Hi, an integrator we work with is fitting out one university lab that wants to store data in DNA. They need a benchtop rig that does the whole loop alone: synthesise the strand, keep it as a liquid in a vial, then prepare it and read it back. Runs go through the night with nobody there. We'd build one a year.

It gets a bench bay 1,100 mm wide, 600 deep and 650 high, bottles included; only leads and hoses may leave the bay. Two people carry it in, so 20 kg at most without liquids. Synthesis uses nine liquid reagents, two washes and dry gas, and some of the reagents are ruined by water. They come in GL45 bottles up to one litre (225 mm tall, glass rated 1.5 bar) and in 25 x 42 mm vials with 24-400 necks. The four bases are expensive, so leave no more than 50 microlitres in a vial. The column is a 50 nmol one with Luer ends. The reader is a pocket nanopore sequencer, 105 x 33 mm, on USB, filled through a port on top. Each sample takes 197 microlitres of preparation mix. They want every reagent shot measured, whatever the liquid. The site has argon on 4 mm hose, used at up to 0.7 bar, and fume extraction.

No bottle or vial may ever see more than 1 bar. Anything that moves within reach must stall below 150 N, because they don't want guards. A power cut must stop every liquid. Electrically it's 24 V and 75 W with everything on. Aim for $20,000 in parts and shop time. We're a small instrument workshop: no money for moulds on a one-off, and we can't drill thin holes deeper than about 20 diameters.

The designer's answer:

**What has to move, and what pushes it**

There are eleven vessels, a dry gas line, one column, one storage vial and one sequencer. A pipetting arm could serve them all, but it would open or pierce the water-sensitive vials at every visit. Fixed tubes keep everything closed. One syringe pump per vessel would also work. At 65 mm wide each, eleven take 715 mm of a 760 mm deck and leave no room for the rest. So argon pushes the reagents and solenoid valves choose the way. Only the preparation mix, which needs a metered volume, gets a pump.

The frame is 20 mm slotted aluminium extrusion, 800 wide, 508 high and 240 deep. It has three long rails, not four: the top front stays open for hands. The deck's top is at 217 mm. The litre bottles are 225 tall and the front rail's underside is at 191, so they can't go under the deck; the large bottles stand on the bench in front. The deck is 6 mm aluminium, laser-cut and powder coated, in four plates. A changed hole pattern then costs one plate of at most 222 x 240 mm.

**Keeping water away from the bases**

Oxidizer, deblock, ammonia and dry gas share one manifold. Activator, the four bases and the phosphorylating reagent share another. A three-way selector joins them only at the flow meter. Each manifold has a 1.3 mm gallery that a wash sweeps from its upstream end.

The six-valve manifold is 164 mm long. Drilled in one piece, its gallery would be 126 diameters deep, or 63 from each end. I split it into modules 24 mm long, which is 18 diameters. Ten identical modules and four end blocks make both stacks, each drawn together by two M3 tie rods. The price is 22 O-ring joints, so each stack is tried for leaks before it goes on the deck. PEEK would suit the solvents; PPS with 40 % glass does too and costs much less, so the cost aim decides for PPS. The blocks are milled, with every passage a straight drilling.

The caps' inserts are turned from PTFE and seal on the glass rim with FFKM O-rings. Stock 24-400 caps don't open wide enough for two tube nuts, so I turn caps from acetal. The four base vials lean 12 degrees in their rack, and each dip tube is bent into the low corner. I estimate that 30 microlitres stay behind.

**Gas that can't go backwards**

One regulator feeds ten stopcocks. If vessels shared a plain gas rail, ammonia or water vapour could reach the bases. Each of the twelve gas outlets therefore has its own check valve, with a side arm that lets gas out of its vessel to a common vent block. A relief valve there opens at 80 kPa. With 1 kPa for the check valve, a vessel sees 81 kPa. A second relief valve, at the regulator, guards against its failure. A hand cock on the vent block lets the pressure off before a refill. Whoever forgets it would unscrew a plain cap at up to 81 kPa, so four slots are milled across the thread of each bottle and vial cap. The O-ring is free after about a tenth of a turn, and the slots are meant to let the gas out while the thread still holds. What the vent block lets out goes through the waste bottle to the fume extraction.

**Measuring each shot**

A Coriolis meter reads mass whatever the liquid, which a thermal meter would not do without a calibration for each. It dislikes vibration, so it stands on a stainless block of 236 x 40 x 30 mm, about 2.2 kg under a 0.9 kg meter. The same block in aluminium would weigh 0.74 kg, less than the meter. Both pump motors stand still while it measures. The column follows on the meter's outlet, its adapter cradled by a clip, and a diverter after it sends the flow to waste or to the storage vial.

**The pump, and a finger in its way**

A 3.25 mm bore has an area of 8.3 mm². A 60 mm stroke gives 498 microlitres, and the dose takes 197 / 8.3 = 23.7 mm. The two tubes hold about 90 microlitres, so one stroke primes them and doses.

I want 20 mm/s. Through the 0.25 mm outlet tube that costs roughly 5 bar, or 4 N on the plunger. Seal friction is the unknown, so I design for 100 N. An 8 x 2 ball screw turns at 600 rpm for that speed. A motor in line below it would need 44 mm for body and shaft, under a plate that stands 25 off the deck. So the motor stands beside the screw and drives it through a 20:40 tooth belt.

At its full 1 A the 0.14 N m motor would push 0.14 x 2 x 2π / 0.002 = 880 N before losses. That would crush a finger and burst the barrel. At 0.22 A a phase it could still stall at 149 N with every tolerance against me, 1 under the limit. So fixed resistors hold it to 0.20 A: 0.028 N m, 176 N before losses. After detent, drag and losses I expect a stall at about 120 N, or 149 x 0.20 / 0.22 = 135 at worst. Software can't raise it.

The syringe is 40 mm in front of the screw, so the worst stall puts 135 x 0.04 = 5.4 N m on the guide; their 7.5 mm offset sideways adds 1.0 N m. Over about 20 mm of effective length in the 40 mm guide block the larger moment is 270 N, against a rating of 2.55 kN. Two 626 bearings at the bottom take the thrust; a third steadies the top. Bearing plates and carriage are milled 6061. Dowels locate the two bearing plates and the valve housing on the face plate, and the ball nut can shift 0.2 mm all round, as far as its flange's holes allow, until it has found the screw's axis.

The pump's rotary valve needs about 0.4 N m by my estimate. Its motor, rated 1.2 N m at 1.5 A, gives 0.8 at the driver's 1 A with both windings on, and about 0.6 with one.

**Into the sequencer**

Dry gas presses the prepared sample out of the storage vial, past a bubble detector and a shut-off valve, to a bent steel needle. About 45 microlitres lie between detector and valve. At 20 microlitres a second that leaves two seconds to shut before gas arrives. A soft sleeve seals the needle on the port. A bridge over the sequencer carries the needle's holder, which lifts out after two screws to change the flow cell. Bridge, rack, trays and stands are printed in PETG, since one set a year pays for no mould.

**Leads, assembly and service**

Liquids run in 1/16 inch FEP tube with 1/4-28 nuts, and the two gas hoses are 4 mm. Tubes and leads cross the deck through slots, with rubber lining where leads pass. The pump's and meter's leads run in a duct on the top rear rail. The carriage carries no wires, only a pin that passes two optical forks. Pulling the mains plug would be too slow with a finger in the pump, so a latching stop button on the left front post breaks the + rail of the 24 V supply connector, ahead of everything that it feeds.

The frame is bolted square first, then come deck, gas parts and vent block. The pump is built aside: screw and bearings, motor and belt, face plate with rail, upper plate, valve drive, then the sides. It goes on the deck before the meter, which stands in front. The pump's board still slides out to the left after four screws from behind. Manifolds, sequencer, bottles and tubes follow.

**Check against the brief**

- Bay: met. About 930 wide with regulator fitting and cable loops, 506 deep from the front bottle to the power adapter, 546 high over the duct, against 1,100, 600 and 650.
- Mass: 16 kg dry by estimate, without tubes and leads, against 20; to be weighed.
- Power: to be tested. At their highest, 1.2 A valves, 1.5 A pump, 0.3 A hub and 0.125 A meter make 3.125 A, 75 W at 24 V, which leaves no margin.
- Dose: met on volume, 23.7 mm of a 60 mm stroke; accuracy to be tested.
- Every shot measured: met by the layout, since both manifolds reach the column only through the meter; accuracy on small shots to be tested.
- Thin holes: met, under 19 diameters at most against about 20, with the vent block's long gallery drilled from both ends.
- Bottles and vials under 1 bar: to be tested. The relief setting gives 81 kPa, but the relief valves' flow is unproven.
- Stall under 150 N: to be tested with a force gauge. The worst-case estimate is 135 N, but motor constant and drag are both assumed. The low current costs push too: at 20 mm/s there are between 92 and 100 N, where 0.22 A would give 110. That is up to 8 N short of the 100 N I design for. Whether it still moves the syringe's seal is to be tested; if it doesn't, the plunger must run slower.
- Residue in the base vials: 30 microlitres estimated against 50; to be tested.
- Power cut: met by the valves' rest positions. The fourteen two-way valves shut, and the diverter falls back to waste. The pump stops with its motor, whose detent holds the light carriage.
- Whole loop alone: missed so far. The flow cell is primed by hand, with the needle's holder out. Either a priming feed must be added, or the buyer must say whether priming by hand will do.
- Unattended overnight run: to be tested. The reagent vessels hold up to 2.1 litres and the waste bottle one, with no level sensor in the model. A run's total must be worked out first; if it's over a litre, the waste needs more room.
- Cost: not costed, so the $20,000 isn't shown; parts and shop hours have to be priced. PPS, printed holders, laser-cut plates and a single pump serve it.

Some weak spots remain. Venting for a refill is a manual step of some five minutes. Whoever forgets it starts to unscrew a cap at up to 81 kPa; whether the slots let the gas out before the thread ends has to be tried on both sizes, and the slots cut larger if they don't. A solvent spill can attack the PETG holders. That stays open: those near reagents must change to a solvent-proof plastic such as PPS.

design.py (build123d, millimetres) builds the pieces and their assembly, and ends with product, the parts list, where each made piece names the folder of its shop programs. Its other words: bodies: what moves as one, the first standing still; joins: how the copies of a body hold; joints: a tree, each at 0 in the pose drawn; couples: gears, screws, belts and cables; cables: drawn only; order: each copy with the way it comes from, and how far; show: about six seconds of the product at work; beside: lies by the product; yearly: how many are made in a year; spec: the ratings, loads, sizes and flows of such a product; drives: what moves each axis; tools: tool points with their payload; unit: two parts of one bought reducer or screw; tolerances: datums, sizes and fits that matter, by piece. Part 1 of 5:

FILE: design.py
"""Benchtop rig that writes data into DNA, stores it in a vial and reads it back."""

import math

from build123d import *


UP, DOWN, RIGHT, LEFT, BACK, FRONT = (0, 0, 1), (0, 0, -1), (1, 0, 0), (-1, 0, 0), (0, 1, 0), (0, -1, 0)
LOW, HIGH = (Align.CENTER, Align.CENTER, Align.MIN), (Align.CENTER, Align.CENTER, Align.MAX)
CUT = Mode.SUBTRACT
SIDES = (-1, 1)


def at(x, y, z, axis=UP, across=None):
    """A place whose z runs along axis and whose x runs along across."""
    return Location(Plane((x, y, z), x_dir=across or (BACK if axis[0] else RIGHT), z_dir=axis))


# ---------------------------------------------------------------- Threads and ports
PITCH = {2: 0.4, 3: 0.5, 4: 0.7, 5: 0.8}
CLEARANCE = {2: 2.4, 3: 3.4, 4: 4.5, 5: 5.5}
PRINTED_HOLE, PRINTED_COUNTERBORE, PRINTED_FLOOR = 3.6, 6.6, 2.4  # for M3 screws in printed pieces
INSERT_D, INSERT_L = 4, 4
LEAD_IN = 0.5
PORT_D, PORT_PITCH, PORT_CORE = 6.35, 0.907, 5.5  # 1/4-28 UNF flat-bottom port for 1/16 inch tube
PORT_DEPTH, PORT_SHALLOW, PORT_SEAT = 9, 6.5, 1.4  # the seat is the plain part under the thread
TUBE_D, TUBE_HOLE = 1.6, 1.8
FERRULE_L = 3.5  # with its lock ring, squeezed: the nut's thread then stops 2.3 pitches short of the tap's tip
NUT_LENGTH = {"Red nut": 26, "Blue nut": 22, "Beige nut": 22, "Black nut": 17}
G_EIGHTH, G_PITCH = 9.73, 0.907  # G1/8 pipe thread
LUER_D = 4.2  # Luer cone, at its middle
LUER_L, LUER_COLLAR, LUER_COLLAR_L, HOSE_D = 6, 10, 9, 4
PLUG_GRIP = 0.04  # how much larger a Luer cone or a plug is than its socket
WASHER_D, WASHER_BORE, WASHER_T = 7, 3.2, 0.5  # ISO 7089 M3
NUT_FLATS, NUT_T = 5.5, 2.4  # ISO 4032 M3

# ---------------------------------------------------------------- Frame: 20 x 20 profile, slot 6
WIDTH, HEIGHT, PROFILE = 800, 508, 20
DEPTH = 240
SLOT_W, SLOT_LIP, SLOT_ROOM, SLOT_WALL, SLOT_FLOOR, SLOT_DEPTH = 6.2, 1.6, 11, 1.8, 5.4, 6.2
PROFILE_CORE, PROFILE_R = 4.2, 1.5
POST_FOOT_T = 3
POST_L, RAIL_L, CROSS_L = HEIGHT - POST_FOOT_T, WIDTH - 2 * PROFILE, DEPTH - 2 * PROFILE
POST_X, POST_Y = (WIDTH - PROFILE) / 2, (DEPTH - PROFILE) / 2
DECK_RAIL_Z, TOP_RAIL_Z = 201, HEIGHT - PROFILE / 2
GUSSET, GUSSET_W, GUSSET_T, GUSSET_WEB, GUSSET_HOLE = 28, 19, 3, 2.5, 18
DUCT_FINGERS, DUCT_PITCH, DUCT_SLOT, DUCT_W, DUCT_H, DUCT_T = 38, 20.8, 7, 25, 38, 2
DUCT_L = DUCT_FINGERS * DUCT_PITCH - DUCT_SLOT
DUCT_SCREW_X = (-340, 0, 340)

# ---------------------------------------------------------------- Deck
DECK_T, DECK_GAP, DECK_R, DECK_SCREW_IN = 6, 0.5, 2, 14
DECK_Z = DECK_RAIL_Z + PROFILE / 2 + DECK_T
DECK_SEAMS = (-RAIL_L / 2, -228, -24, 198, RAIL_L / 2)
TUBE_SLOT_L, TUBE_SLOT_W = 36, 12
TUBE_SLOTS = [(-296, 70), (-165, 91), (-120, 91), (0, -18), (320, 60), (160, -56)]  # tubes and leads pass under the deck
LEAD_SLOTS, GROMMET_WALL = [TUBE_SLOTS[k] for k in (0, 3, 4, 5)], 1.5  # those with leads are lined

# ---------------------------------------------------------------- Gas supply
REGULATOR_X, REGULATOR_Y, REGULATOR_Z = 436, -88, 452
REGULATOR_D, REGULATOR_NECK, REGULATOR_SHOULDER, REGULATOR_TOP = 36, 30, 25, 36  # the neck is M30 x 1.5
GAUGE_D, GAUGE_L, GAUGE_NECK, GAUGE_DIAL = 52, 22, 8, 18
BRACKET_T, BRACKET_R, BRACKET_REACH, BRACKET_DROP = 3, 3, 58, 48
BRACKET_FRONT, BRACKET_BACK, BRACKET_CORNER = -32, 24, 5
BRACKET_NECK_HOLE, BRACKET_HOSE_HOLE, BRACKET_SCREW_Z = 30.5, 17, (-12, 6)
COCK_BANK_X, COCK_Z, COCK_PITCH, COCKS = (-271, -73), 186, 33, 5
COCK_BANK_L, COCK_OUT, COCK_PORT, COCK_PLATE, COCK_SCREW_X = 180, 9, 13, 3, 48
COUPLER_L, CHECK_VALVE_L, CHECK_VALVE_TAIL = COCK_BANK_X[1] - COCK_BANK_X[0] - COCK_BANK_L, 20, 5
CHECK_VENT_Z, CHECK_VENT_L = 12, 9  # each check valve has a second one in a side arm, which lets gas out of its vessel only
LUER_TEE_D, LUER_TEE_L, LUER_BRANCH_Z, LUER_BRANCH_L, LUER_BRANCH_DIP = 7, 22, 13, 11, 15  # the branch dips under the rail
RELIEF_L = 22  # in the regulator's rear port
COCK_X = [(k - COCKS // 2) * COCK_PITCH for k in range(COCKS)]

# ---------------------------------------------------------------- Vent: a block under the deck with a relief valve and a cock
VENT_X, VENT_Y, VENT_L, VENT_W, VENT_H = 56, -54, 82, 28, 14
VENT_WAYS, VENT_PITCH, VENT_GALLERY = 6, 12, 3.6  # ports in each side
VENT_SCREWS = [(s * 37, -s * 9.5) for s in SIDES]
VENT_SPARE_HOLES = [(x, -y) for x, y in VENT_SCREWS]  # the block goes on either way up, whichever puts the tightened cock's handle below
VENT_END_DEPTH = 8  # shallower than the valves' studs are long, so that their tips seal
INLINE_D, INLINE_L, VENT_PLUG_D, VENT_PLUG_Z, VENT_STEM = 12, 24, 6, 9, 8  # of relief valve and cock

# ---------------------------------------------------------------- Bottles: GL45 necks; vials: 24-400 necks
BOTTLE_SIZES = {"Bottle 1000": (101, 225, 135), "Bottle 500": (86, 176, 88), "Bottle 250": (70, 134, 70), "Oxidizer bottle": (70, 134, 70), "Bottle 50": (50, 77, 30)}  # across, high, shoulder
GL45_D, GL45_PITCH, GL45_BORE, GL45_CAP_D, GL45_SKIRT, GL45_BEAD = 45, 4, 31.2, 52, 21, 0.8
BOTTLE_WALL, BOTTLE_FLOOR, VIAL_WALL = 3, 5, 1.5
VIAL_D, VIAL_H, VIAL_NECK, VIAL_PITCH, VIAL_BORE, VIAL_CAP_D, VIAL_SKIRT = 25, 42, 24, 3.175, 17.4, 28, 9
VIAL_NECK_L = 9.5  # GPI 24-400 finish: one turn of thread, and the shoulder 9.78 to 10.54 under the rim at the thread's crest
CAP_TOP, CAP_PLAY, CAP_CHAMFER, INSERT_CHAMFER, INSERT_CROWN = 2, 0.4, 0.8, 0.5, 3
VIAL_CORE, VIAL_RELIEF, VIAL_RELIEF_L = 21.9, 24.2, 5  # of the cap's thread
THREAD_TIP, THREAD_PLAY, THREAD_START = 0.9, 0.2, -5  # a 24-400 thread is shallow and flat-topped; the glass's is smaller all round, and starts so far under the rim
VIAL_FLUTES, FLUTE_D, FLUTE_DEPTH, FLUTE_L = 24, 4, 0.4, 13.5  # round-bottomed
CAP_SLOTS, CAP_SLOT_TURN, CAP_SLOT_TOP = 4, 22.5, 1  # across each cap's thread, between its flutes, to just over the rim
BOTTLE_SLOT, VIAL_SLOT = (4, 1.2), (3, 0.5)  # the end mill's diameter, and how far it cuts past the thread
# Each insert seals on the rim, which the neck's standard fixes: its step lands on the glass with the O-ring round it squeezed by a fifth.
# The spigot is loose in any neck, and the flange passes the cap's thread.
# The vial's ports lean apart, so that fingers get round each nut, and the wall is 2.8 thick where the nut's thread bears.
BOTTLE_INSERT = dict(boss=33.6, top=9, splay=0, flange=41, flange_top=3.6, step=34.4, step_h=1.6, ring=34, cord=2, spigot=28, spigot_l=8, port_x=8.5)  # all under the cap
VIAL_INSERT = dict(boss=20, top=15, splay=12, flange=21.7, flange_top=7, step=18.2, step_h=1.2, ring=18, cord=1.5, spigot=14.5, spigot_l=2, port_x=5.3)  # all under the cap
BENCH_Y = -215
REAGENT_BOTTLES = [  # size, foot, turn of the cap
    ("Bottle 500", (-268, BENCH_Y, 0), 0),  # wash for the water-free side
    ("Oxidizer bottle", (-188, BENCH_Y, 0), 180),
    ("Bottle 1000", (-98, BENCH_Y, 0), 0),  # wash for the water-bearing side
    ("Bottle 250", (2, BENCH_Y, 0), 240),  # deblock
    ("Bottle 50", (-248, 76, DECK_Z), 255),  # activator
]
WASTE_FOOT, EXHAUST_FOOT = (242, -185, 0), (356, 65, 0)
WASTE_GRIP, WASTE_REACH = 0.05, 60  # the cap's holes are so much smaller than the tubes, which reach so far in
OXIDIZER_LEVEL = 24
RACK_X, RACK_Y, RACK_L, RACK_W, RACK_H, RACK_R = -124, 66, 164, 32, 22, 3
RACK_PITCH, RACK_LEAN, RACK_FLOOR, RACK_PLAY = 42, 12, 7, 0.6  # the vials lean, so that the dip tubes empty them
DIP_TIP = (10, 0, 2.4)  # each is bent over to its vial's low corner, where it leaves about 30 microlitres
RACK_WELLS = [Pos((k - 1.5) * RACK_PITCH - 1, 0, RACK_FLOOR) * Rot(0, RACK_LEAN, 0) for k in range(4)]
RACK_SCREWS = [(s * RACK_PITCH, 0) for s in SIDES]
SUNK_VIALS, MIX_VIAL = [(218, 82), (178, 52)], (218, 50)  # ammonia, phosphorylating reagent and preparation mix stand in cups in the deck
CUP_WALL, CUP_FLANGE, CUP_T, VIAL_CUP_DEPTH, MIX_CUP_DEPTH = 1.6, 2.2, 2, 30, 20  # the depths from the deck's top to the cup's floor

# ---------------------------------------------------------------- Manifolds, with slim diaphragm valves 50 x 6 x 12.5
VALVE_L, VALVE_W, VALVE_H, VALVE_FOOT, VALVE_AXIS = 50, 6, 12.5, 1, 5.8
VALVE_SCREW_Y, VALVE_IN, VALVE_OUT, VALVE_LIFT = (2.5, 47.5), 9.8, 15.8, 0.5
# Each manifold is a stack of like modules between two end blocks, drawn shut by tie rods: each is short enough to drill through
STATION, MODULE_W, MANIFOLD_T, END_L, END_W = 24, 61, 15, 10, 37
MODULE_X, REBATE_X, VALVE_X = (-9.5, 14.5), 5, 10.5  # from the module's inlet port
VALVE_MARGIN, VALVE_SEAT = 8, 7.5  # before a valve's foot, and under it
INLET_Y, GALLERY_Y, PASSAGE_Z = VALVE_MARGIN + VALVE_IN, VALVE_MARGIN + VALVE_OUT, 3.7
PASSAGE_D, GALLERY_D, PORT_HOLE, ORIFICE = 1.5, 1.3, 1.2, 0.8
SEAL_RING, SEAL_CORD, GLAND_D, GLAND_DEPTH = 2, 1, 4.1, 0.8  # an O-ring round each drilling in a right-hand face, squeezed by a fifth
ROD_Y, ROD_Z, ROD_HOLE, ROD_THREAD = (4.5, 32.5), 4, 3.2, 9
MODULE_SCREW, MODULE_HOLE, RISER_T, RISER_R = (-2, 44), 3.6, 5, 2
MANIFOLDS = {  # valves, first port's x, front edge's y, height of the underside, length of the tie rods
    "Aqueous": (4, -152, -102, DECK_Z, 120),
    "Anhydrous": (6, -198, -15, DECK_Z + RISER_T, 170),
}

# ---------------------------------------------------------------- Single valves and their holders
ROUND_VALVE_D, ROUND_VALVE_H, COIL_D, COIL_H = 25, 13, 19, 24
ROUND_VALVE_SCREWS = [(6, 6), (-6, -6)]
PAD_D, PAD_T = 23, 7
WASH_VALVES = [(-213, -46), (-178, -53)]
LOADING_VALVE = (288, 34)
SUPPORT_D, SUPPORT_CHAMFER, SUPPORT_THREAD = 10, 0.5, 10
DRAIN_X, DRAIN_Y, DRAIN_POST_L = 10, -36, 39
SHELF_W, SHELF_T, SHELF_R, SHELF_FLOOR, SHELF_COUNTERBORE = 26, 7, 3, 3.6, 8.6
SELECTOR_X, SELECTOR_Y, SELECTOR_W, SELECTOR_BODY_H, SELECTOR_COIL_H = -34, -58, 14, 19, 54
SELECTOR_L, SELECTOR_PORT_Z, SELECTOR_DEPTH, SELECTOR_SCREW_Y, SELECTOR_EAR = 18, 12, 6, 12, 4
STAND_W, STAND_L, STAND_H, STAND_R = 18, 32, 36, 3
TEE_X, TEE_Y, TEE_W, TEE_L, TEE_H, TEE_EAR, TEE_SCREW_Y = -48, -86, 14, 22, 17, 3, -15
DIVERTER_X, DIVERTER_W, DIVERTER_DROP, DIVERTER_COLLAR = 126, 20, 34, 6
SADDLE_L, SADDLE_H, SADDLE_WALL, SADDLE_EAR, SADDLE_SCREW_X, SADDLE_R = 54, 20, 4, 5, 20, 3
SADDLE_PLAY, SADDLE_DRAW = 0.2, 0.4  # the ears stand off the rail, so that the screws clamp the valve's coil

# ---------------------------------------------------------------- Flow meter, column, storage vial
BLOCK_X, BLOCK_Y, BLOCK_L, BLOCK_W, BLOCK_H = 122, 14, 236, 40, 30
BLOCK_CROSS_X, BLOCK_CROSS_Z, BLOCK_CROSS_D = (-92, 92), 18, 10
BLOCK_SCREWS = [(-104, 0), (60, 0)]
METER_X, METER_Y, METER_W, METER_D, METER_H, METER_PORT_Z = 82, 21, 92, 25, 139, 9
METER_SCREWS = [(METER_X - BLOCK_X + s * 30, METER_Y - BLOCK_Y) for s in SIDES]
METER_COUNTERBORE, METER_COUNTERBORE_DEPTH = 8, 16
METER_SOCKET_Z = 120
UNION_L, ADAPTER_L, ADAPTER_D, COLUMN_L = 12, 30, 9, 17
CLIP_X, CLIP_Y, CLIP_W, CLIP_FLOOR, CLIP_WALL = 146, -13, 10, 3, 2.5
CONE_X, CONE_Y, CONE_BASE, CONE_TOP, CONE_H, CONE_FLOOR, CONE_WINDOW = 81, -30, 38, 22, 26, 6, 9
CONE_RIM = 2
STORE_D, STORE_H, STORE_CAP_D, STORE_PITCH = 13, 38, 16, 2.117  # neck 13-425
SEPTUM_T, SEPTUM_FITTED, SEPTUM_HOLE, STORE_APERTURE = 1.5, 1.2, 1.3, 8.5
DRAIN_TIP, PICK_UP_TIP, MIX_TIP = (0, -0.5, 4.5), (0, 0.8, 5.7), (0, 0, 4.2)  # in the vial's taper: the drain leaves 3 microlitres
DETECTOR_X, DETECTOR_Y, DETECTOR_L, DETECTOR_W, DETECTOR_H = 108, -3, 30, 21, 12
DETECTOR_BEAM_Y, DETECTOR_SCREWS, DETECTOR_SEAT = -6, [(-9, 6), (9, 6)], 10
DETECTOR_STOP, DETECTOR_APERTURE = 2.6, 0.8  # half the width of the tube, which is a push fit in its drilled hole: no light goes round it

# ---------------------------------------------------------------- Sequencer and loading fixture
SEQUENCER_X, SEQUENCER_Y, SEQUENCER_L, SEQUENCER_W, SEQUENCER_H = 293, -50, 105, 33, 19
CELL_L, CELL_W, CELL_T, CELL_X, PRIMING_X = 94, 27, 5, -3, -25
FIXTURE_X, FIXTURE_L, FIXTURE_LEG, FIXTURE_W, FIXTURE_H, FIXTURE_ARCH = 273, 30, 16, 64, 59, 38
FIXTURE_PLAY, FIXTURE_LIP = 0.3, 2
ARCH_X, ARCH_L, STOP_HEAD = -14, 52, 3.8  # the arch in the sequencer's underside, and the screw heads that stand in it
SEQUENCER_STOPS = [(SEQUENCER_X + ARCH_X + s * ((ARCH_L - STOP_HEAD) / 2 - FIXTURE_PLAY), SEQUENCER_Y) for s in SIDES]
FIXTURE_SCREWS = [(7, -24), (0, 24)]
PRIMING_AT, CELL_TOP = SEQUENCER_X + PRIMING_X - FIXTURE_X, SEQUENCER_H + CELL_T  # in the fixture
NEEDLE_WALL, NEEDLE_R, NEEDLE_SLANT, NEEDLE_FEEDS, NEEDLE_GAP = 0.5, 5, 25, (8, 31, 8), 1.2
NEEDLE_TIP = (SEQUENCER_X + PRIMING_X, SEQUENCER_Y, DECK_Z + CELL_TOP + NEEDLE_GAP)
NEEDLE_Z = CELL_TOP + NEEDLE_GAP + NEEDLE_FEEDS[2] + NEEDLE_R
SEAL_D, SEAL_BORE, SEAL_FREE, SEAL_FITTED = 4.8, 1.5, 5, 4  # the holder presses a soft sleeve round the needle's tip onto the priming port
HOLDER_W, HOLDER_T, HOLDER_TONGUE, HOLDER_PLAY = 32, 5, 10, 0.2  # the holder lifts out upward with the needle, to prime or change the flow cell
HOLDER_SCREWS = [(-4, 11), (4, -11)]
HUB_L, HUB_GRIP, HUB_FLATS = 16, 5, 8

# ---------------------------------------------------------------- Syringe pump; origin on the deck, under the face plate's back
PUMP_X, PUMP_Y = 148, 72
PUMP_W, PUMP_H, PUMP_GAP, FACE_T, SIDE_T = 65, 254, 2, 5, 3
INNER_W, COLUMN_DEPTH = PUMP_W - 2 * SIDE_T, 32
STROKE, PIN_Z, SYRINGE_X, VALVE_Z = 60, 109, 20, 218
PIN_D, PIN_SLOT, OVERTRAVEL = 8, 9, 0.5
PIN_SEAT, PIN_PLAY, PIN_THREAD = 10, 0.05, 7  # bonded in a reamed hole
PIN_DRILL, PIN_DRILL_DEPTH = PIN_D - 0.2, PIN_SEAT + 0.6
SCREW_X, SCREW_Y, SCREW_LEAD = -20, 7.5, 2  # ball screw 8 x 2
LOWER_Z, LOWER_T, LOWER_L, LOWER_WEB, PULLEY_ROOM = 25, 14, 102, 4, (-90, -40)
UPPER_Z, UPPER_T = 147, 10
BEARING_D, BEARING_BORE, BEARING_W, BEARING_SPLIT, BEARING_LIP = 19, 6, 6, 10.2, 15  # 626
UPPER_SEAT, BEARING_SEAT, UPPER_FLOAT = 8, 18.98, 0.5  # the seats are 19 N7, the journals 6 j5
RETAINER_L, RETAINER_W, RETAINER_T, RETAINER_SCREW = 35, 21, 2, 13.5
BELT_PITCH, BELT_TEETH, BELT_W, BELT_CENTRES, BELT_Z = 2, 79, 6, 48.58, 16  # GT2
BELT_BACK, BELT_LAND, BELT_TOOTH = 0.376, 0.254, 0.7
MOTOR_TEETH, SCREW_TEETH, PULLEY_HUB, PULLEY_FACE = 20, 40, 7, 7
MOTOR_X = SCREW_X - BELT_CENTRES
NEMA17 = dict(side=42.3, length=20, cap=6, holes=31, pilot=22, shaft=5, reach=24, rear=12)
NEMA23 = dict(side=56.4, length=56, cap=9, holes=47.14, pilot=38.1, shaft=6.35, reach=21, rear=16)
BELT_TAKE_UP, MOTOR_WINDOW, KEY_HOLE = 3, 23, 6  # the motor's screws are reached through the deck
GUIDE_Y, GUIDE_W, GUIDE_L, GUIDE_Z, GUIDE_PITCH, GUIDE_H = -17, 9, 105, 92.5, 20, 10  # size 9 profile rail
DOWEL_D, DOWEL_L, DOWEL_Y, DOWEL_SEAT, DOWEL_SLIP = 3, 8, 24, 4.5, 3.02  # two are pressed into each block, and slip in the face
DOWEL_DRILL, DOWEL_DRILL_DEPTH = DOWEL_D - 0.1, DOWEL_SEAT + 0.6
DATUM_L, DATUM_PROUD, DATUM_SPAN = 6, 1.5, 90  # the rail's edge lies against two more, which the guide block passes over
GUIDE_BLOCK_Z, GUIDE_BLOCK_HOLES, GUIDE_BLOCK_THREAD = 12, (16, 15), 3  # above the pin; along and across the rail; depth
CARRIAGE_X, CARRIAGE_Y, CARRIAGE_Z = (-30, -1.5), (-6, 23), (-7, 24)
CARRIAGE_WING_Y, CARRIAGE_WING_T = -28.5, 7.5
BALL_NUT_D, BALL_NUT_L, BALL_NUT_FLANGE, BALL_NUT_PCD, SCREW_PASSAGE = 14, 12, 4, 21, 10
BALL_NUT_FLOAT = 0.25  # all round: the nut finds the screw's axis before its flange is tightened
BALL_NUT_SEAT = BALL_NUT_D + 2 * BALL_NUT_FLOAT
PILOT_PLAY = 0.02  # of the pump valve in its H7 seat
FLAG_Y, FLAG_Z, FLAG_D, FLAG_L, FLAG_SEAT, FLAG_SEAT_D = 19, 8, 3, 16, 6, 3.1
SWITCH_X, SWITCH_SCREW = -40, 9.5
HOUSING_H, HOUSING_BORE, HOUSING_PILOT, HOUSING_PILOT_DEPTH, MOTOR_THREAD = 58, 20, 38.2, 2, 8.5
COUPLING_D, COUPLING_L, COUPLING_X, COUPLING_SCREW_Z = 15, 24, -25, 7
COUPLING_BORE, COUPLING_BORE_L, COUPLING_DRILL = 6.37, 14.5, 6.1
TANG_T, COUPLING_SLOT, COUPLING_SLOT_DEPTH, VALVE_STEM_HOLE, VALVE_PILOT_L = 3, 3.1, 6, 12, 3
TANG_OFFSET = 1.5  # off the axis, so that the plug goes in one way only
PUMP_VALVE_FLATS, PUMP_VALVE_L, PLUG_D = 24, 24, 8
BUTTON_W = 10
SIDE_PLATE_L, SIDE_PLATE_H = 111, 185
PUMP_BOARD_X, PUMP_BOARD_Z, PUMP_BOARD_L, PUMP_BOARD_H = -111, 53, 75, 134
PUMP_TAB_L, PUMP_TAB_Z, PUMP_STANDOFF = 12, (6, 72), 50
PUMP_BOARD_HOLES = [(6, 6), (66, 39), (6, 128), (66, 128)]
EDGE_WAYS, EDGE_PITCH, EDGE_AT, EDGE_EAR = 10, 5.08, (-7, 39), 7
BOARD_T, BOARD_HOLE = 1.6, 3.2
PUMP_SOCKETS = {  # on the board's back
    "plunger motor": (48, 30), "plunger encoder": (32, 50), "lower switch": (54, 62), "upper switch": (54, 76), "valve motor": (56, 100), "valve encoder": (14, 112),
}

FOOT_PLACES = [at(x, s * 23, LOWER_Z, DOWN) for x in (-9, 6 - LOWER_L) for s in SIDES]
RETAINER_PLACES = [at(SCREW_X + s * RETAINER_SCREW, SCREW_Y, LOWER_Z, DOWN) for s in SIDES]
MOTOR_HOLES = [(MOTOR_X + s * NEMA17["holes"] / 2, SCREW_Y + t * NEMA17["holes"] / 2) for s in SIDES for t in SIDES]
LEVELS = {"lower": (LOWER_Z + LOWER_T / 2,), "upper": (UPPER_Z + UPPER_T / 2,), "housing": (VALVE_Z - 14, VALVE_Z + 14)}
FACE_TAPS = {block: [at(0, s * 16, z, RIGHT) for z in heights for s in SIDES] for block, heights in LEVELS.items()}
SIDE_TAPS = {block: [at(SCREW_X, s * INNER_W / 2, z, (0, s, 0)) for z in heights for s in SIDES] for block, heights in LEVELS.items()}
FACE_DOWELS = {block: [at(0, s * DOWEL_Y, sum(heights) / len(heights), RIGHT) for s in SIDES] for block, heights in LEVELS.items()}
DATUM_HOLES = [(GUIDE_Y - (GUIDE_W + DOWEL_D) / 2, GUIDE_Z + s * DATUM_SPAN / 2) for s in SIDES]
BLOCK_THREAD = 7  # depth of the M3 threads in the pump's blocks
VALVE_MOTOR_TAPS = [at(-COLUMN_DEPTH, s * NEMA23["holes"] / 2, VALVE_Z + t * NEMA23["holes"] / 2, LEFT) for s in SIDES for t in SIDES]
GUIDE_HOLES = [(GUIDE_Y, GUIDE_Z + k * GUIDE_PITCH) for k in range(-2, 3)]
PUMP_VALVE_HOLES = [(s * 7.5, -4.3) for s in SIDES]
WING_HOLES = [at(-GUIDE_H - CARRIAGE_WING_T, GUIDE_Y + s * GUIDE_BLOCK_HOLES[1] / 2, GUIDE_BLOCK_Z + t * GUIDE_BLOCK_HOLES[0] / 2, LEFT) for s in SIDES for t in SIDES]
BALL_NUT_HOLES = [(BALL_NUT_PCD / 2 * math.cos(math.radians(a)), BALL_NUT_PCD / 2 * math.sin(math.radians(a))) for a in (60, 120, 240, 300)]
BALL_NUT_TAPS = [at(SCREW_X + x, SCREW_Y + y, CARRIAGE_Z[1]) for x, y in BALL_NUT_HOLES]
PIN_HOLE, FLAG_HOLE = at(CARRIAGE_X[1], 0, 0, RIGHT), at(CARRIAGE_X[0], FLAG_Y, FLAG_Z, LEFT)
PIN_L = SYRINGE_X - BUTTON_W / 2 - CARRIAGE_X[1]
SWITCH_Z = [PIN_Z + FLAG_Z - drop for drop in (0, STROKE)]
STANDOFF_HOLES = [(PUMP_BOARD_X + u, PUMP_BOARD_Z + v) for u, v in PUMP_BOARD_HOLES]
SIDE_PLATE_TAPS = [(SWITCH_X, z + s * SWITCH_SCREW) for z in SWITCH_Z for s in SIDES]

# ---------------------------------------------------------------- Valve board and controller, each in a tray
DRIVER = dict(x=-288, y=18, length=78, width=56, seat=9, rim=9)
CONTROLLER = dict(x=-355, y=68, length=42, width=60, seat=13, rim=18)
TRAY_WALL, TRAY_PLAY, TRAY_BOSS, BOARD_HOLE_IN = 1.8, 0.6, 7, 4
USB_NOTCH, USB_Z = 14, 6
TERMINAL_WAYS, TERMINAL_PITCH, TERMINAL_DEEP = 16, 3.81, 8
TERMINAL_ROWS = {"Low terminal block": (-22, 10), "High terminal block": (-11, 19)}  # y on the board, height
DRIVER_SOCKETS = {"supply": (22, 23.5), "ribbon": (-34, 8)}
CONTROLLER_SOCKETS = {"ribbon": (-15, -11), "detector": (-15, 11), "usb": (3, 30)}
SOCKET_H, SOCKET_PITCH = 10, 2.5  # JST XH with its plug

# ---------------------------------------------------------------- Supply and data
BRICK_W, BRICK_L, BRICK_H, BRICK_INLET = 56, 110, 44, (-12, 26)
ADAPTER_FOOT, HOST_PLUG_FOOT, HOST_PLUG_TURN = (-404, 185, 0), (-618, 78, 0), -38
MAINS_PLUG_FOOT, UPLINK_FOOT = (-790, 0, 0), (-428, 330, 0)
SPLITTER_AT, SPLITTER_SIZE = (-POST_X, -10, HEIGHT - PROFILE), (12, 44, 22)
SUPPLY_PITCH, SUPPLY_PAIRS = 4.2, ["meter", "hub", "pump", "valve board", "adapter"]  # the connector's poles, from the front
HUB_AT, HUB_SIZE = (-168, -POST_Y + 6, DECK_RAIL_Z - PROFILE / 2), (78, 24, 24)
EAR_W, EAR_T = 12, 3  # both are screwed to their rails by ears
SPLITTER_EARS = [(0, s * (SPLITTER_SIZE[1] + EAR_W) / 2) for s in SIDES]
HUB_EARS = [(s * (HUB_SIZE[0] + EAR_W) / 2, HUB_AT[1] + POST_Y) for s in SIDES]
SERIAL_AT = (-WIDTH / 2, -POST_Y, 348)
STOP_BOX_AT, STOP_BOX_SIZE, STOP_BUTTON_D = (-POST_X, -DEPTH / 2, 400), (60, 60, 50), 40  # on the left front post
STOP_EARS = [(s * (STOP_BOX_SIZE[0] + EAR_W) / 2, 0) for s in SIDES]
TIE_AT, LOOP_TIE_AT, SUPPLY_TIE_AT = (-405, -76, 454), (-433, -62, 256), (-389, 6, 442)


def stations(valves):
    return [(k * STATION, 0) for k in range(valves)]


def stack_span(valves):
    """The outer faces of a manifold's end blocks, from its first port."""
    return MODULE_X[0] - END_L, MODULE_X[0] + valves * STATION + END_L


def cup_d(vial_d):
    return vial_d + RACK_PLAY + 2 * CUP_WALL


def board_holes(board):
    return [(s * (board["length"] / 2 - BOARD_HOLE_IN), t * (board["width"] / 2 - BOARD_HOLE_IN)) for s in SIDES for t in SIDES]


def shifted(x, y, points):
    return [(x + u, y + v) for u, v in points]


DECK_SCREWS = [(x, s * POST_Y) for a, b in zip(DECK_SEAMS, DECK_SEAMS[1:]) for x in (a + DECK_SCREW_IN, b - DECK_SCREW_IN) for s in SIDES]
MANIFOLD_SCREWS = {name: shifted(x, y, shifted(*MODULE_SCREW, stations(valves))) for name, (valves, x, y, *_) in MANIFOLDS.items()}
TRAY_SCREWS = [shifted(board["x"], board["y"], board_holes(board)) for board in (DRIVER, CONTROLLER)]
STAND_SCREWS = [(SELECTOR_X, SELECTOR_Y + s * SELECTOR_SCREW_Y) for s in SIDES]
WASH_SCREWS = [p for x, y in WASH_VALVES for p in shifted(x, y, ROUND_VALVE_SCREWS)]
LOADING_SCREWS = shifted(*LOADING_VALVE, ROUND_VALVE_SCREWS)
SUPPORT_SCREWS = [(DRAIN_X, DRAIN_Y), (CLIP_X, CLIP_Y)]
FOOT_SCREWS = [(PUMP_X + p.position.X, PUMP_Y + p.position.Y) for p in FOOT_PLACES]
DECK_TAPS = [  # M3
    *(p for points in (*MANIFOLD_SCREWS.values(), *TRAY_SCREWS) for p in points),
    *STAND_SCREWS, *shifted(RACK_X, RACK_Y, RACK_SCREWS), (CONE_X, CONE_Y), (TEE_X, TEE_Y + TEE_SCREW_Y), *shifted(VENT_X, VENT_Y, VENT_SCREWS),
]
DECK_HOLES = {
    CLEARANCE[3]: WASH_SCREWS + LOADING_SCREWS + shifted(FIXTURE_X, SEQUENCER_Y, FIXTURE_SCREWS),
    CLEARANCE[4]: SUPPORT_SCREWS + FOOT_SCREWS,
    CLEARANCE[5]: DECK_SCREWS + shifted(BLOCK_X, BLOCK_Y, BLOCK_SCREWS),
    KEY_HOLE: shifted(PUMP_X, PUMP_Y, MOTOR_HOLES),
    cup_d(VIAL_D) + RACK_PLAY: SUNK_VIALS,
    cup_d(STORE_D) + RACK_PLAY: [MIX_VIAL],
}


def deck_middle(plate):
    return (DECK_SEAMS[plate] + DECK_SEAMS[plate + 1]) / 2


def on_plate(plate, points):
    """Those of the points that lie on that deck plate, measured from its middle."""
    return [(x - deck_middle(plate), y) for x, y in points if DECK_SEAMS[plate] < x < DECK_SEAMS[plate + 1]]


# ================================================================ Features
def block(x, y, z, mode=Mode.ADD):
    """A box between two values of each of x, y and z."""
    with Locations((min(x), min(y), min(z))):
        Box(*(abs(b - a) for a, b in (x, y, z)), align=Align.MIN, mode=mode)


def boss(places, d, length):
    with Locations(*places):
        Cylinder(d / 2, length, align=LOW)


def drilled(places, d, depth):
    with Locations(*places):
        Cylinder(d / 2, depth, align=HIGH, mode=CUT)


def tapped(places, size, depth):
    """Blind threads, drilled three pitches deeper."""
    drilled(places, size, depth)
    drilled(places, size - PITCH[size], depth + 3 * PITCH[size])


def doweled(places):
    """Blind, and reamed H7."""
    drilled(places, DOWEL_D, DOWEL_SEAT)
    drilled(places, DOWEL_DRILL, DOWEL_DRILL_DEPTH)


def ported(places, depth=PORT_DEPTH):
    drilled(places, PORT_D, depth - PORT_SEAT)
    drilled(places, PORT_CORE, depth)


def level(points, z, axis=UP):
    return [at(x, y, z, axis) for x, y in points]


def turned(outline):
    """The half section (radius, height) of a round piece."""
    with BuildSketch(Plane.XZ) as section:
        Polygon(*outline, align=None)
    return section.sketch


def rims(part, radius):
    return part.edges().filter_by(GeomType.CIRCLE).filter_by(lambda e: abs(e.radius - radius) < 1e-3)


# ================================================================ Frame
def profile_section():
    face = PROFILE / 2
    half = [(face, SLOT_W / 2), (face - SLOT_LIP, SLOT_W / 2), (face - SLOT_LIP, SLOT_ROOM / 2), (face - SLOT_LIP - SLOT_WALL, SLOT_ROOM / 2), (face - SLOT_DEPTH, SLOT_FLOOR / 2)]
    with BuildSketch() as section:
        RectangleRounded(PROFILE, PROFILE, PROFILE_R)
        with PolarLocations(0, 4):
            Polygon(*half, *[(x, -y) for x, y in reversed(half)], align=None, mode=CUT)
        Circle(PROFILE_CORE / 2, mode=CUT)
    return section.sketch


def profile(length):
    with BuildPart() as bar:
        extrude(profile_section(), amount=length)
    return bar.part


def make_post():
    return profile(POST_L)


def make_long_rail():
    return profile(RAIL_L)


def make_cross_rail():
    return profile(CROSS_L)


def deck_plate(plate):
    with BuildPart() as deck:
        with BuildSketch():
            RectangleRounded(DECK_SEAMS[plate + 1] - DECK_SEAMS[plate] - DECK_GAP, DEPTH, DECK_R)
            for d, points in (*DECK_HOLES.items(), (3, DECK_TAPS), (2, SEQUENCER_STOPS)):
                if here := on_plate(plate, points):
                    with Locations(*here):
                        Circle(d / 2, mode=CUT)
            with Locations(*on_plate(plate, TUBE_SLOTS)):
                SlotOverall(TUBE_SLOT_L, TUBE_SLOT_W, mode=CUT)
            if lined := on_plate(plate, LEAD_SLOTS):
                with Locations(*lined):
                    SlotOverall(TUBE_SLOT_L + 2 * GROMMET_WALL, TUBE_SLOT_W + 2 * GROMMET_WALL, mode=CUT)
        extrude(amount=DECK_T)
    return deck.part


def make_control_deck():
    return deck_plate(0)


def make_synthesis_deck():
    return deck_plate(1)


def make_storage_deck():
    return deck_plate(2)


def make_sequencing_deck():
    return deck_plate(3)


def make_regulator_bracket():
    """Origin on the post's face, at the height of the regulator's ports."""
    top, wide = REGULATOR_SHOULDER + BRACKET_T, BRACKET_BACK - BRACKET_FRONT
    with BuildPart() as bracket:
        with BuildSketch(Plane.XZ.offset(-BRACKET_BACK)) as section:
            Polygon((0, top - BRACKET_DROP), (BRACKET_T, top - BRACKET_DROP), (BRACKET_T, REGULATOR_SHOULDER), (BRACKET_REACH, REGULATOR_SHOULDER), (BRACKET_REACH, top), (0, top), align=None)
            fillet(section.vertices().sort_by_distance((BRACKET_T, REGULATOR_SHOULDER))[0], BRACKET_R)
            fillet(section.vertices().sort_by_distance((0, top))[0], BRACKET_R + BRACKET_T)
        extrude(amount=wide)
        fillet(bracket.edges().filter_by(Axis.Z).group_by(Axis.X)[-1] + bracket.edges().filter_by(Axis.X).group_by(Axis.Z)[0], BRACKET_CORNER)
        drilled([at(REGULATOR_X - WIDTH / 2, 0, top)], BRACKET_NECK_HOLE, BRACKET_T)
        drilled([at(0, 0, 0, LEFT)], BRACKET_HOSE_HOLE, BRACKET_T)
        drilled([at(0, -POST_Y - REGULATOR_Y, z, LEFT) for z in BRACKET_SCREW_Z], CLEARANCE[5], BRACKET_T)
    return bracket.part


# ================================================================ Liquid handling
def middle(a, b):
    return ((a[0] + b[0]) / 2, (a[1] + b[1]) / 2)


def side_holes(x, way, ys, z=PASSAGE_Z):
    return [at(x, y, z, way) for y in ys]


MODULE_PORT, END_PORT = at(0, INLET_Y, MANIFOLD_T), at(0, GALLERY_Y, MANIFOLD_T)
MODULE_GLANDS, MODULE_RODS = side_holes(MODULE_X[1], RIGHT, (INLET_Y, GALLERY_Y)), side_holes(MODULE_X[1], RIGHT, ROD_Y, ROD_Z)
MODULE_ORIFICES = level([(VALVE_X, INLET_Y), (VALVE_X, GALLERY_Y)], VALVE_SEAT)
MODULE_TAPS = level([(VALVE_X, VALVE_MARGIN + y) for y in VALVE_SCREW_Y], VALVE_SEAT)
END_GALLERY, END_RODS = ({way: side_holes(way[0] * END_L / 2, way, ys, z) for way in (LEFT, RIGHT)} for ys, z in (([GALLERY_Y], PASSAGE_Z), (ROD_Y, ROD_Z)))
PORT_HOLE_DEPTH, END_GALLERY_L, PASSAGE_L = MANIFOLD_T - PASSAGE_Z, (END_L + PORT_HOLE) / 2, MODULE_X[1]


def make_manifold_module():
    """Its valve joins the inlet passage to the gallery, which the wash sweeps from end to end; the next module shuts the passage's mouth."""
    with BuildPart() as module:
        block(MODULE_X, (0, MODULE_W), (0, MANIFOLD_T))
        block((REBATE_X, MODULE_X[1]), (0, MODULE_W), (VALVE_SEAT, MANIFOLD_T), CUT)
        ported([MODULE_PORT])
        drilled([MODULE_PORT], PORT_HOLE, PORT_HOLE_DEPTH)
        drilled(MODULE_GLANDS[:1], PASSAGE_D, PASSAGE_L)
        drilled(MODULE_GLANDS[1:], GALLERY_D, STATION)
        drilled(MODULE_GLANDS, GLAND_D, GLAND_DEPTH)
        drilled(MODULE_ORIFICES, ORIFICE, VALVE_SEAT - PASSAGE_Z)
        drilled(MODULE_TAPS, 2, VALVE_SEAT)
        drilled(MODULE_RODS, ROD_HOLE, STATION)
        drilled(level([MODULE_SCREW], MANIFOLD_T), MODULE_HOLE, MANIFOLD_T)
    return module.part


def end_block(way):
    """Its port leads to the gallery, which lies that way; origin under the port's x, at the front edge."""
    block((-END_L / 2, END_L / 2), (0, END_W), (0, MANIFOLD_T))
    ported([END_PORT])
    drilled([END_PORT], PORT_HOLE, PORT_HOLE_DEPTH)
    drilled(END_GALLERY[way], GALLERY_D, END_GALLERY_L)


def make_inlet_block():
    with BuildPart() as end:
        end_block(RIGHT)
        drilled(END_GALLERY[RIGHT], GLAND_D, GLAND_DEPTH)
        drilled(END_RODS[RIGHT], ROD_HOLE, END_L)
    return end.part


def make_outlet_block():
    with BuildPart() as end:
        end_block(LEFT)
        drilled(END_RODS[LEFT], 3, END_L)
    return end.part


def make_manifold_riser():
    valves = MANIFOLDS["Anhydrous"][0]
    x0, x1 = stack_span(valves)
    with BuildPart() as riser:
        with BuildSketch():
            with Locations(((x0 + x1) / 2, MODULE_W / 2)):
                RectangleRounded(x1 - x0, MODULE_W, RISER_R)
            with Locations(*shifted(*MODULE_SCREW, stations(valves))):
                Circle(MODULE_HOLE / 2, mode=CUT)
        extrude(amount=RISER_T)
    return riser.part


VENT_PORTS = {way: [at((k - (VENT_WAYS - 1) / 2) * VENT_PITCH, way[1] * VENT_W / 2, -VENT_H / 2, way) for k in range(VENT_WAYS)] for way in (FRONT, BACK)}
VENT_ENDS = [at(s * VENT_L / 2, 0, -VENT_H / 2, (s, 0, 0)) for s in SIDES]
VENT_SEATS = level(VENT_SCREWS, -VENT_H, DOWN)
VENT_HOLES = VENT_SEATS + level(VENT_SPARE_HOLES, -VENT_H, DOWN)


def make_vent_block():
    """Gathers the vents of all check valves in one gallery; origin on the deck's underside"""
    with BuildPart() as vent:
        Box(VENT_L, VENT_W, VENT_H, align=HIGH)
        ported(VENT_PORTS[FRONT] + VENT_PORTS[BACK])
        ported(VENT_ENDS, VENT_END_DEPTH)
        drilled(VENT_ENDS[:1], VENT_GALLERY, VENT_L)
        drilled(VENT_PORTS[FRONT], PASSAGE_D, VENT_W)
        drilled(VENT_HOLES, CLEARANCE[3], VENT_H)
    return vent.part


def insert_ports(size):
    return [Pos(s * size["port_x"], 0, size["top"]) * Rot(0, s * size["splay"], 0) for s in SIDES]


def insert_head(size):
    """The half section (radius, height) of its top, which lies square to the ports: crown, and the chamfer at the boss."""
    def cone(r):
        return (r, size["top"] + (size["port_x"] - r) * math.tan(math.radians(size["splay"])))
    edge = cone(size["boss"] / 2 - INSERT_CHAMFER)
    return [cone(INSERT_CROWN / 2)] * bool(size["splay"]) + [edge, (size["boss"] / 2, edge[1] - INSERT_CHAMFER)]


def tube_way(size):
    """From a port's mouth until its tube hole is clear of the spigot."""
    return math.ceil((size["top"] + size["spigot_l"]) / math.cos(math.radians(size["splay"])) + 0.3)


def cap_insert(size):
    """Origin on the bottle's rim; a gas port and a port for the dip tube."""
    head = insert_head(size)
    with BuildPart() as insert:
        revolve(turned([(0, head[0][1]), *head, (size["boss"] / 2, size["step_h"]), (0, size["step_h"])]), Axis.Z)
        Cylinder(size["step"] / 2, size["step_h"], align=LOW)
        boss([at(0, 0, size["step_h"])], size["flange"], size["flange_top"] - size["step_h"])
        Cylinder(size["spigot"] / 2, size["spigot_l"], align=HIGH)
        chamfer(insert.edges().filter_by(GeomType.CIRCLE).sort_by(Axis.Z)[0], INSERT_CHAMFER)
        ported(insert_ports(size))
        drilled(insert_ports(size), TUBE_HOLE, tube_way(size))
    return insert.part


def make_bottle_insert():
    return cap_insert(BOTTLE_INSERT)


def make_vial_insert():
    return cap_insert(VIAL_INSERT)


VIAL_ROOF, VIAL_APERTURE = VIAL_INSERT["flange_top"], VIAL_INSERT["boss"] + CAP_PLAY
FLUTE_PLACES = [Rot(0, 0, k * 360 / VIAL_FLUTES) * Pos((VIAL_CAP_D + FLUTE_D) / 2 - FLUTE_DEPTH, 0, VIAL_ROOF + CAP_TOP) for k in range(VIAL_FLUTES)]


def neck_thread(outside, tip, start, turns, mode):
    """Turns of a 60 degree thread, from the middle of its section on +x."""
    r, root = outside / 2, VIAL_CORE / 2 - 0.4
    foot = tip + 2 * (r - root) * math.tan(math.radians(30))
    with BuildPart(mode=Mode.PRIVATE) as turn:
        with BuildLine():
            Helix(VIAL_PITCH, VIAL_PITCH, r)
        with BuildSketch(Plane.XZ):
            Polygon((root, -foot / 2), (r, -tip / 2), (r, tip / 2), (root, foot / 2), align=None)
        sweep(is_frenet=True)
    for k in range(turns):
        add(Pos(0, 0, start + k * VIAL_PITCH) * turn.part, mode=mode)


def thread_slots(outside, skirt, d, past):
    """Milled from under the skirt; they let the gas out while the thread still holds."""
    r = outside / 2 + past - d / 2
    drilled([Rot(0, 0, CAP_SLOT_TURN + k * 360 / CAP_SLOTS) * at(r, 0, -skirt, DOWN) for k in range(CAP_SLOTS)], d, skirt + CAP_SLOT_TOP)


def make_vial_cap():
    """A union nut for the 24-400 neck, since no stock cap is open so wide; origin on the vial's rim."""
    with BuildPart() as cap:
        boss([at(0, 0, -VIAL_SKIRT)], VIAL_CAP_D, VIAL_SKIRT + VIAL_ROOF + CAP_TOP)
        chamfer(cap.edges().sort_by(Axis.Z)[-1], CAP_CHAMFER)
        drilled([at(0, 0, VIAL_ROOF)], VIAL_CORE, VIAL_ROOF + VIAL_SKIRT)
        neck_thread(VIAL_NECK, THREAD_TIP, THREAD_START - 2 * VIAL_PITCH, 5, CUT)
        drilled([at(0, 0, VIAL_ROOF)], VIAL_RELIEF, VIAL_RELIEF_L)
        Hole(VIAL_APERTURE / 2)
        drilled(FLUTE_PLACES, FLUTE_D, FLUTE_L)
        thread_slots(VIAL_NECK, VIAL_SKIRT, *VIAL_SLOT)
    return cap.part


def support_post(length):
    with BuildPart() as post:
        Cylinder(SUPPORT_D / 2, length, align=LOW)
        chamfer(post.edges().filter_by(GeomType.CIRCLE), SUPPORT_CHAMFER)
        tapped([at(0, 0, length), at(0, 0, 0, DOWN)], 4, SUPPORT_THREAD)
    return post.part


def make_drain_post():
    return support_post(DRAIN_POST_L)


def make_column_post():
    return support_post(BLOCK_H)


BLOCK_FOOT_TAPS = level(BLOCK_SCREWS, 0, DOWN)
BLOCK_DETECTOR_TAPS = level(shifted(DETECTOR_X - BLOCK_X, DETECTOR_Y - BLOCK_Y, DETECTOR_SCREWS), BLOCK_H)
BLOCK_CROSS_HOLES = [at(x, -BLOCK_W / 2, BLOCK_CROSS_Z, FRONT) for x in BLOCK_CROSS_X]
BLOCK_FOOT_THREAD = 8


def make_meter_block():
    """A heavy, stiff foot for the Coriolis meter; both motors stand still while it doses."""
    with BuildPart() as mass:
        Box(BLOCK_L, BLOCK_W, BLOCK_H, align=LOW)
        drilled(BLOCK_CROSS_HOLES, BLOCK_CROSS_D, BLOCK_W)
        drilled(level(METER_SCREWS, 0, DOWN), CLEARANCE[4], BLOCK_H)
        drilled(level(METER_SCREWS, 0, DOWN), METER_COUNTERBORE, METER_COUNTERBORE_DEPTH)
        tapped(BLOCK_FOOT_TAPS, 5, BLOCK_FOOT_THREAD)
        tapped(BLOCK_DETECTOR_TAPS, 3, BLOCK_THREAD)
    return mass.part


def needle_path():
    """From the hub's end, which is the origin, to the tip."""
    slant = math.radians(NEEDLE_SLANT)
    first, second, third = NEEDLE_FEEDS
    a = Vector(math.cos(slant), 0, -math.sin(slant)) * first
    b = a + Vector(math.sin(slant), 0, math.cos(slant) - 1) * NEEDLE_R
    c = b + Vector(second, 0, 0)
    d = c + Vector(NEEDLE_R, 0, -NEEDLE_R)
    return [Vector(), a, b, c, d, d - Vector(0, 0, third)]


def make_loading_needle():
    start, a, b, c, d, tip = needle_path()
    with BuildPart() as needle:
        with BuildLine():
            Line(start, a)
            TangentArc(a, b, tangent=a - start)
            Line(b, c)
            TangentArc(c, d, tangent=RIGHT)
            Line(d, tip)
        with BuildSketch(Plane(start, z_dir=a - start)):
            Circle(TUBE_D / 2)
            Circle(TUBE_D / 2 - NEEDLE_WALL, mode=CUT)
        sweep()
    return needle.part


# ================================================================ Printed holders
def screw_seats(points, top):
    """M3 holes, counterbored from the top."""
    drilled(level(points, top), PRINTED_HOLE, top)
    drilled(level(points, top), PRINTED_COUNTERBORE, top - PRINTED_FLOOR)


def make_vial_rack():
    with BuildPart() as rack:
        with BuildSketch():
            RectangleRounded(RACK_L, RACK_W, RACK_R)
        extrude(amount=RACK_H)
        with Locations(*RACK_WELLS):
            Cylinder((VIAL_D + RACK_PLAY) / 2, VIAL_H, align=LOW, mode=CUT)
        screw_seats(RACK_SCREWS, RACK_H)
    return rack.part

def cup(vial_d, depth):
    """Hangs in the deck by its flange; origin on the deck's top."""
    with BuildPart() as holder:
        Cylinder(cup_d(vial_d) / 2, depth + CUP_T, align=HIGH)
        chamfer(holder.edges().sort_by(Axis.Z)[0], LEAD_IN)
        Cylinder(cup_d(vial_d) / 2 + CUP_FLANGE, CUP_T, align=LOW)
        drilled([at(0, 0, CUP_T)], vial_d + RACK_PLAY, depth + CUP_T)
        chamfer(rims(holder, (vial_d + RACK_PLAY) / 2).sort_by(Axis.Z)[-1], LEAD_IN)
    return holder.part


def make_vial_cup():
    return cup(VIAL_D, VIAL_CUP_DEPTH)


def make_mix_cup():
    return cup(STORE_D, MIX_CUP_DEPTH)


def make_valve_pad():
    with BuildPart() as pad:
        with BuildSketch():
            Circle(PAD_D / 2)
            with Locations(*ROUND_VALVE_SCREWS):
                Circle(PRINTED_HOLE / 2, mode=CUT)
        extrude(amount=PAD_T)
    return pad.part


def make_valve_shelf():
    with BuildPart() as shelf:
        with BuildSketch():
            RectangleRounded(SHELF_W, SHELF_W, SHELF_R)
            with Locations(*ROUND_VALVE_SCREWS):
                Circle(PRINTED_HOLE / 2, mode=CUT)
        extrude(amount=SHELF_T)
        with Locations((0, 0, SHELF_T)):
            CounterBoreHole(CLEARANCE[4] / 2, SHELF_COUNTERBORE / 2, SHELF_T - SHELF_FLOOR)
    return shelf.part


def make_selector_stand():
    with BuildPart() as stand:
        with BuildSketch():
            RectangleRounded(STAND_W, STAND_L, STAND_R)
            with GridLocations(0, 2 * SELECTOR_SCREW_Y, 1, 2):
                Circle(PRINTED_HOLE / 2, mode=CUT)
        extrude(amount=STAND_H)
    return stand.part


def make_diverter_saddle():
    """Origin under the ears; z points out of the rail."""
    with BuildPart() as saddle:
        with BuildSketch():
            RectangleRounded(SADDLE_L, SADDLE_H, SADDLE_R)
            with GridLocations(2 * SADDLE_SCREW_X, 0, 2, 1):
                Circle(CLEARANCE[5] / 2, mode=CUT)
        extrude(amount=SADDLE_EAR)
        Box(DIVERTER_W + 2 * SADDLE_WALL, SADDLE_H, DIVERTER_W + SADDLE_WALL, align=LOW)
        fillet(saddle.edges().filter_by(Axis.Y).group_by(Axis.Z)[-1], SADDLE_R)
        Box(DIVERTER_W + SADDLE_PLAY, SADDLE_H, DIVERTER_W - SADDLE_DRAW, align=LOW, mode=CUT)
    return saddle.part


def make_column_clip():
    """Reaches from its post over the meter's block and cradles the column's adapter."""
    reach = METER_Y - CLIP_Y
    with BuildPart() as clip:
        with BuildSketch():
            with Locations((0, reach / 2)):
                SlotCenterToCenter(reach, CLIP_W, rotation=90)
            Circle(CLEARANCE[4] / 2, mode=CUT)
        extrude(amount=CLIP_FLOOR)
        with Locations((0, reach)):
            Box(CLIP_W, ADAPTER_D + 2 * CLIP_WALL, METER_PORT_Z, align=LOW)
        drilled([at(CLIP_W / 2, reach, METER_PORT_Z, RIGHT)], ADAPTER_D + RACK_PLAY, CLIP_W)
    return clip.part


def make_vial_cone():
    with BuildPart() as cone:
        revolve(turned([(0, 0), (CONE_BASE / 2, 0), (CONE_BASE / 2, CONE_RIM), (CONE_TOP / 2, CONE_H), (0, CONE_H)]), Axis.Z)
        drilled([at(0, 0, CONE_H)], STORE_D + RACK_PLAY, CONE_H - CONE_FLOOR)
        with BuildSketch(Plane.XY.offset(CONE_FLOOR)):  # a window on each side shows the last drop
            Rectangle(CONE_WINDOW, CONE_BASE)
        extrude(amount=CONE_H, mode=CUT)
        screw_seats([(0, 0)], CONE_H)
    return cone.part


DETECTOR_EYES = [at(s * DETECTOR_L / 2, DETECTOR_BEAM_Y, DETECTOR_H / 2, (s, 0, 0)) for s in SIDES]


def make_bubble_detector():
    """An infrared lamp shines across the loading tube onto a phototransistor."""
    with BuildPart() as body:
        with BuildSketch():
            RectangleRounded(DETECTOR_L, DETECTOR_W, DECK_R)
            with Locations((0, DETECTOR_BEAM_Y)):
                Circle(TUBE_D / 2, mode=CUT)
        extrude(amount=DETECTOR_H)
        drilled(DETECTOR_EYES, DETECTOR_APERTURE, DETECTOR_L / 2)
        drilled(DETECTOR_EYES, 3.2, DETECTOR_L / 2 - DETECTOR_STOP)  # for 3 mm lamps
        drilled(DETECTOR_EYES, 4.2, DETECTOR_SEAT - 2)
        screw_seats(DETECTOR_SCREWS, DETECTOR_H)
    return body.part


def make_loading_fixture():
    """A bridge that holds the sequencer down and carries the needle's holder over its priming port."""
    seat = FIXTURE_H - HOLDER_T
    with BuildPart() as fixture:
        Box(FIXTURE_L, FIXTURE_W, FIXTURE_H, align=LOW)
        chamfer(fixture.edges().filter_by(Axis.Z), 1)
        Box(FIXTURE_L, SEQUENCER_W + 2 * FIXTURE_PLAY, SEQUENCER_H, align=LOW, mode=CUT)
        Box(FIXTURE_L, SEQUENCER_W - 2 * FIXTURE_LIP, FIXTURE_ARCH - 2, align=LOW, mode=CUT)
        block((-FIXTURE_L / 2, FIXTURE_L / 2 - FIXTURE_LEG), (-FIXTURE_W / 2, -SEQUENCER_W / 2 + 2 * FIXTURE_LIP), (0, FIXTURE_ARCH + 2), CUT)
        with Locations((0, 0, seat)):
            Box(FIXTURE_L, HOLDER_W + 2 * FIXTURE_PLAY, HOLDER_T, align=LOW, mode=CUT)
        half = HOLDER_TONGUE / 2 + HOLDER_PLAY
        block((-FIXTURE_L / 2, PRIMING_AT + half), (-half, half), (0, seat), CUT)  # guides the holder's tongue
        drilled(level(FIXTURE_SCREWS, 0, DOWN) + level(HOLDER_SCREWS, seat), INSERT_D, 2 * INSERT_L)
    return fixture.part


def make_needle_holder():
    """The needle is potted in the groove of its tongue, whose foot bears on the sleeve; origin as the fixture's."""
    seat, half, groove = FIXTURE_H - HOLDER_T, HOLDER_TONGUE / 2, TUBE_HOLE / 2
    with BuildPart() as holder:
        with Locations((0, 0, seat)):
            Box(FIXTURE_L, HOLDER_W, HOLDER_T, align=LOW)
        block((-FIXTURE_L / 2, PRIMING_AT), (-half, half), (FIXTURE_ARCH - 2, seat))
        block((PRIMING_AT - half, PRIMING_AT + half), (-half, half), (CELL_TOP + SEAL_FITTED, seat))
        chamfer(holder.edges().group_by(Axis.Z)[0], LEAD_IN)
        block((-FIXTURE_L / 2, PRIMING_AT + TUBE_D / 2), (-groove, groove), (CELL_TOP, NEEDLE_Z + TUBE_D / 2), CUT)
        drilled(level(HOLDER_SCREWS, FIXTURE_H), PRINTED_HOLE, HOLDER_T)
    return holder.part


def tray(board, usb=None):
    inside = (board["length"] + 2 * TRAY_PLAY, board["width"] + 2 * TRAY_PLAY)
    with BuildPart() as box:
        with BuildSketch():
            RectangleRounded(inside[0] + 2 * TRAY_WALL, inside[1] + 2 * TRAY_WALL, TRAY_WALL)
        extrude(amount=board["rim"])
        with BuildSketch(Plane.XY.offset(TRAY_WALL)):
            Rectangle(*inside)
        extrude(amount=board["rim"], mode=CUT)
        boss(level(board_holes(board), 0), TRAY_BOSS, board["seat"])
        drilled(level(board_holes(board), board["seat"]), PRINTED_HOLE, board["seat"])
        if usb:
            with Locations((*usb, board["seat"])):
                Box(USB_NOTCH, USB_NOTCH, board["rim"], align=LOW, mode=CUT)
    return box.part


def make_valve_board_tray():
    return tray(DRIVER)


def make_controller_tray():
    return tray(CONTROLLER, CONTROLLER_SOCKETS["usb"])


# ================================================================ Boards
def plain_board(board):
    with BuildPart() as laminate:
        with BuildSketch():
            Rectangle(board["length"], board["width"])
            with Locations(*board_holes(board)):
                Circle(BOARD_HOLE / 2, mode=CUT)
        extrude(amount=BOARD_T)
    return laminate.part


def make_valve_board():
    return plain_board(DRIVER)


def make_controller_board():
    return plain_board(CONTROLLER)


PUMP_BOARD_OUTLINE = [(0, 0), (PUMP_BOARD_L, 0), (PUMP_BOARD_L, PUMP_BOARD_H), (0, PUMP_BOARD_H), (0, PUMP_TAB_Z[1]), (-PUMP_TAB_L, PUMP_TAB_Z[1]), (-PUMP_TAB_L, PUMP_TAB_Z[0]), (0, PUMP_TAB_Z[0])]
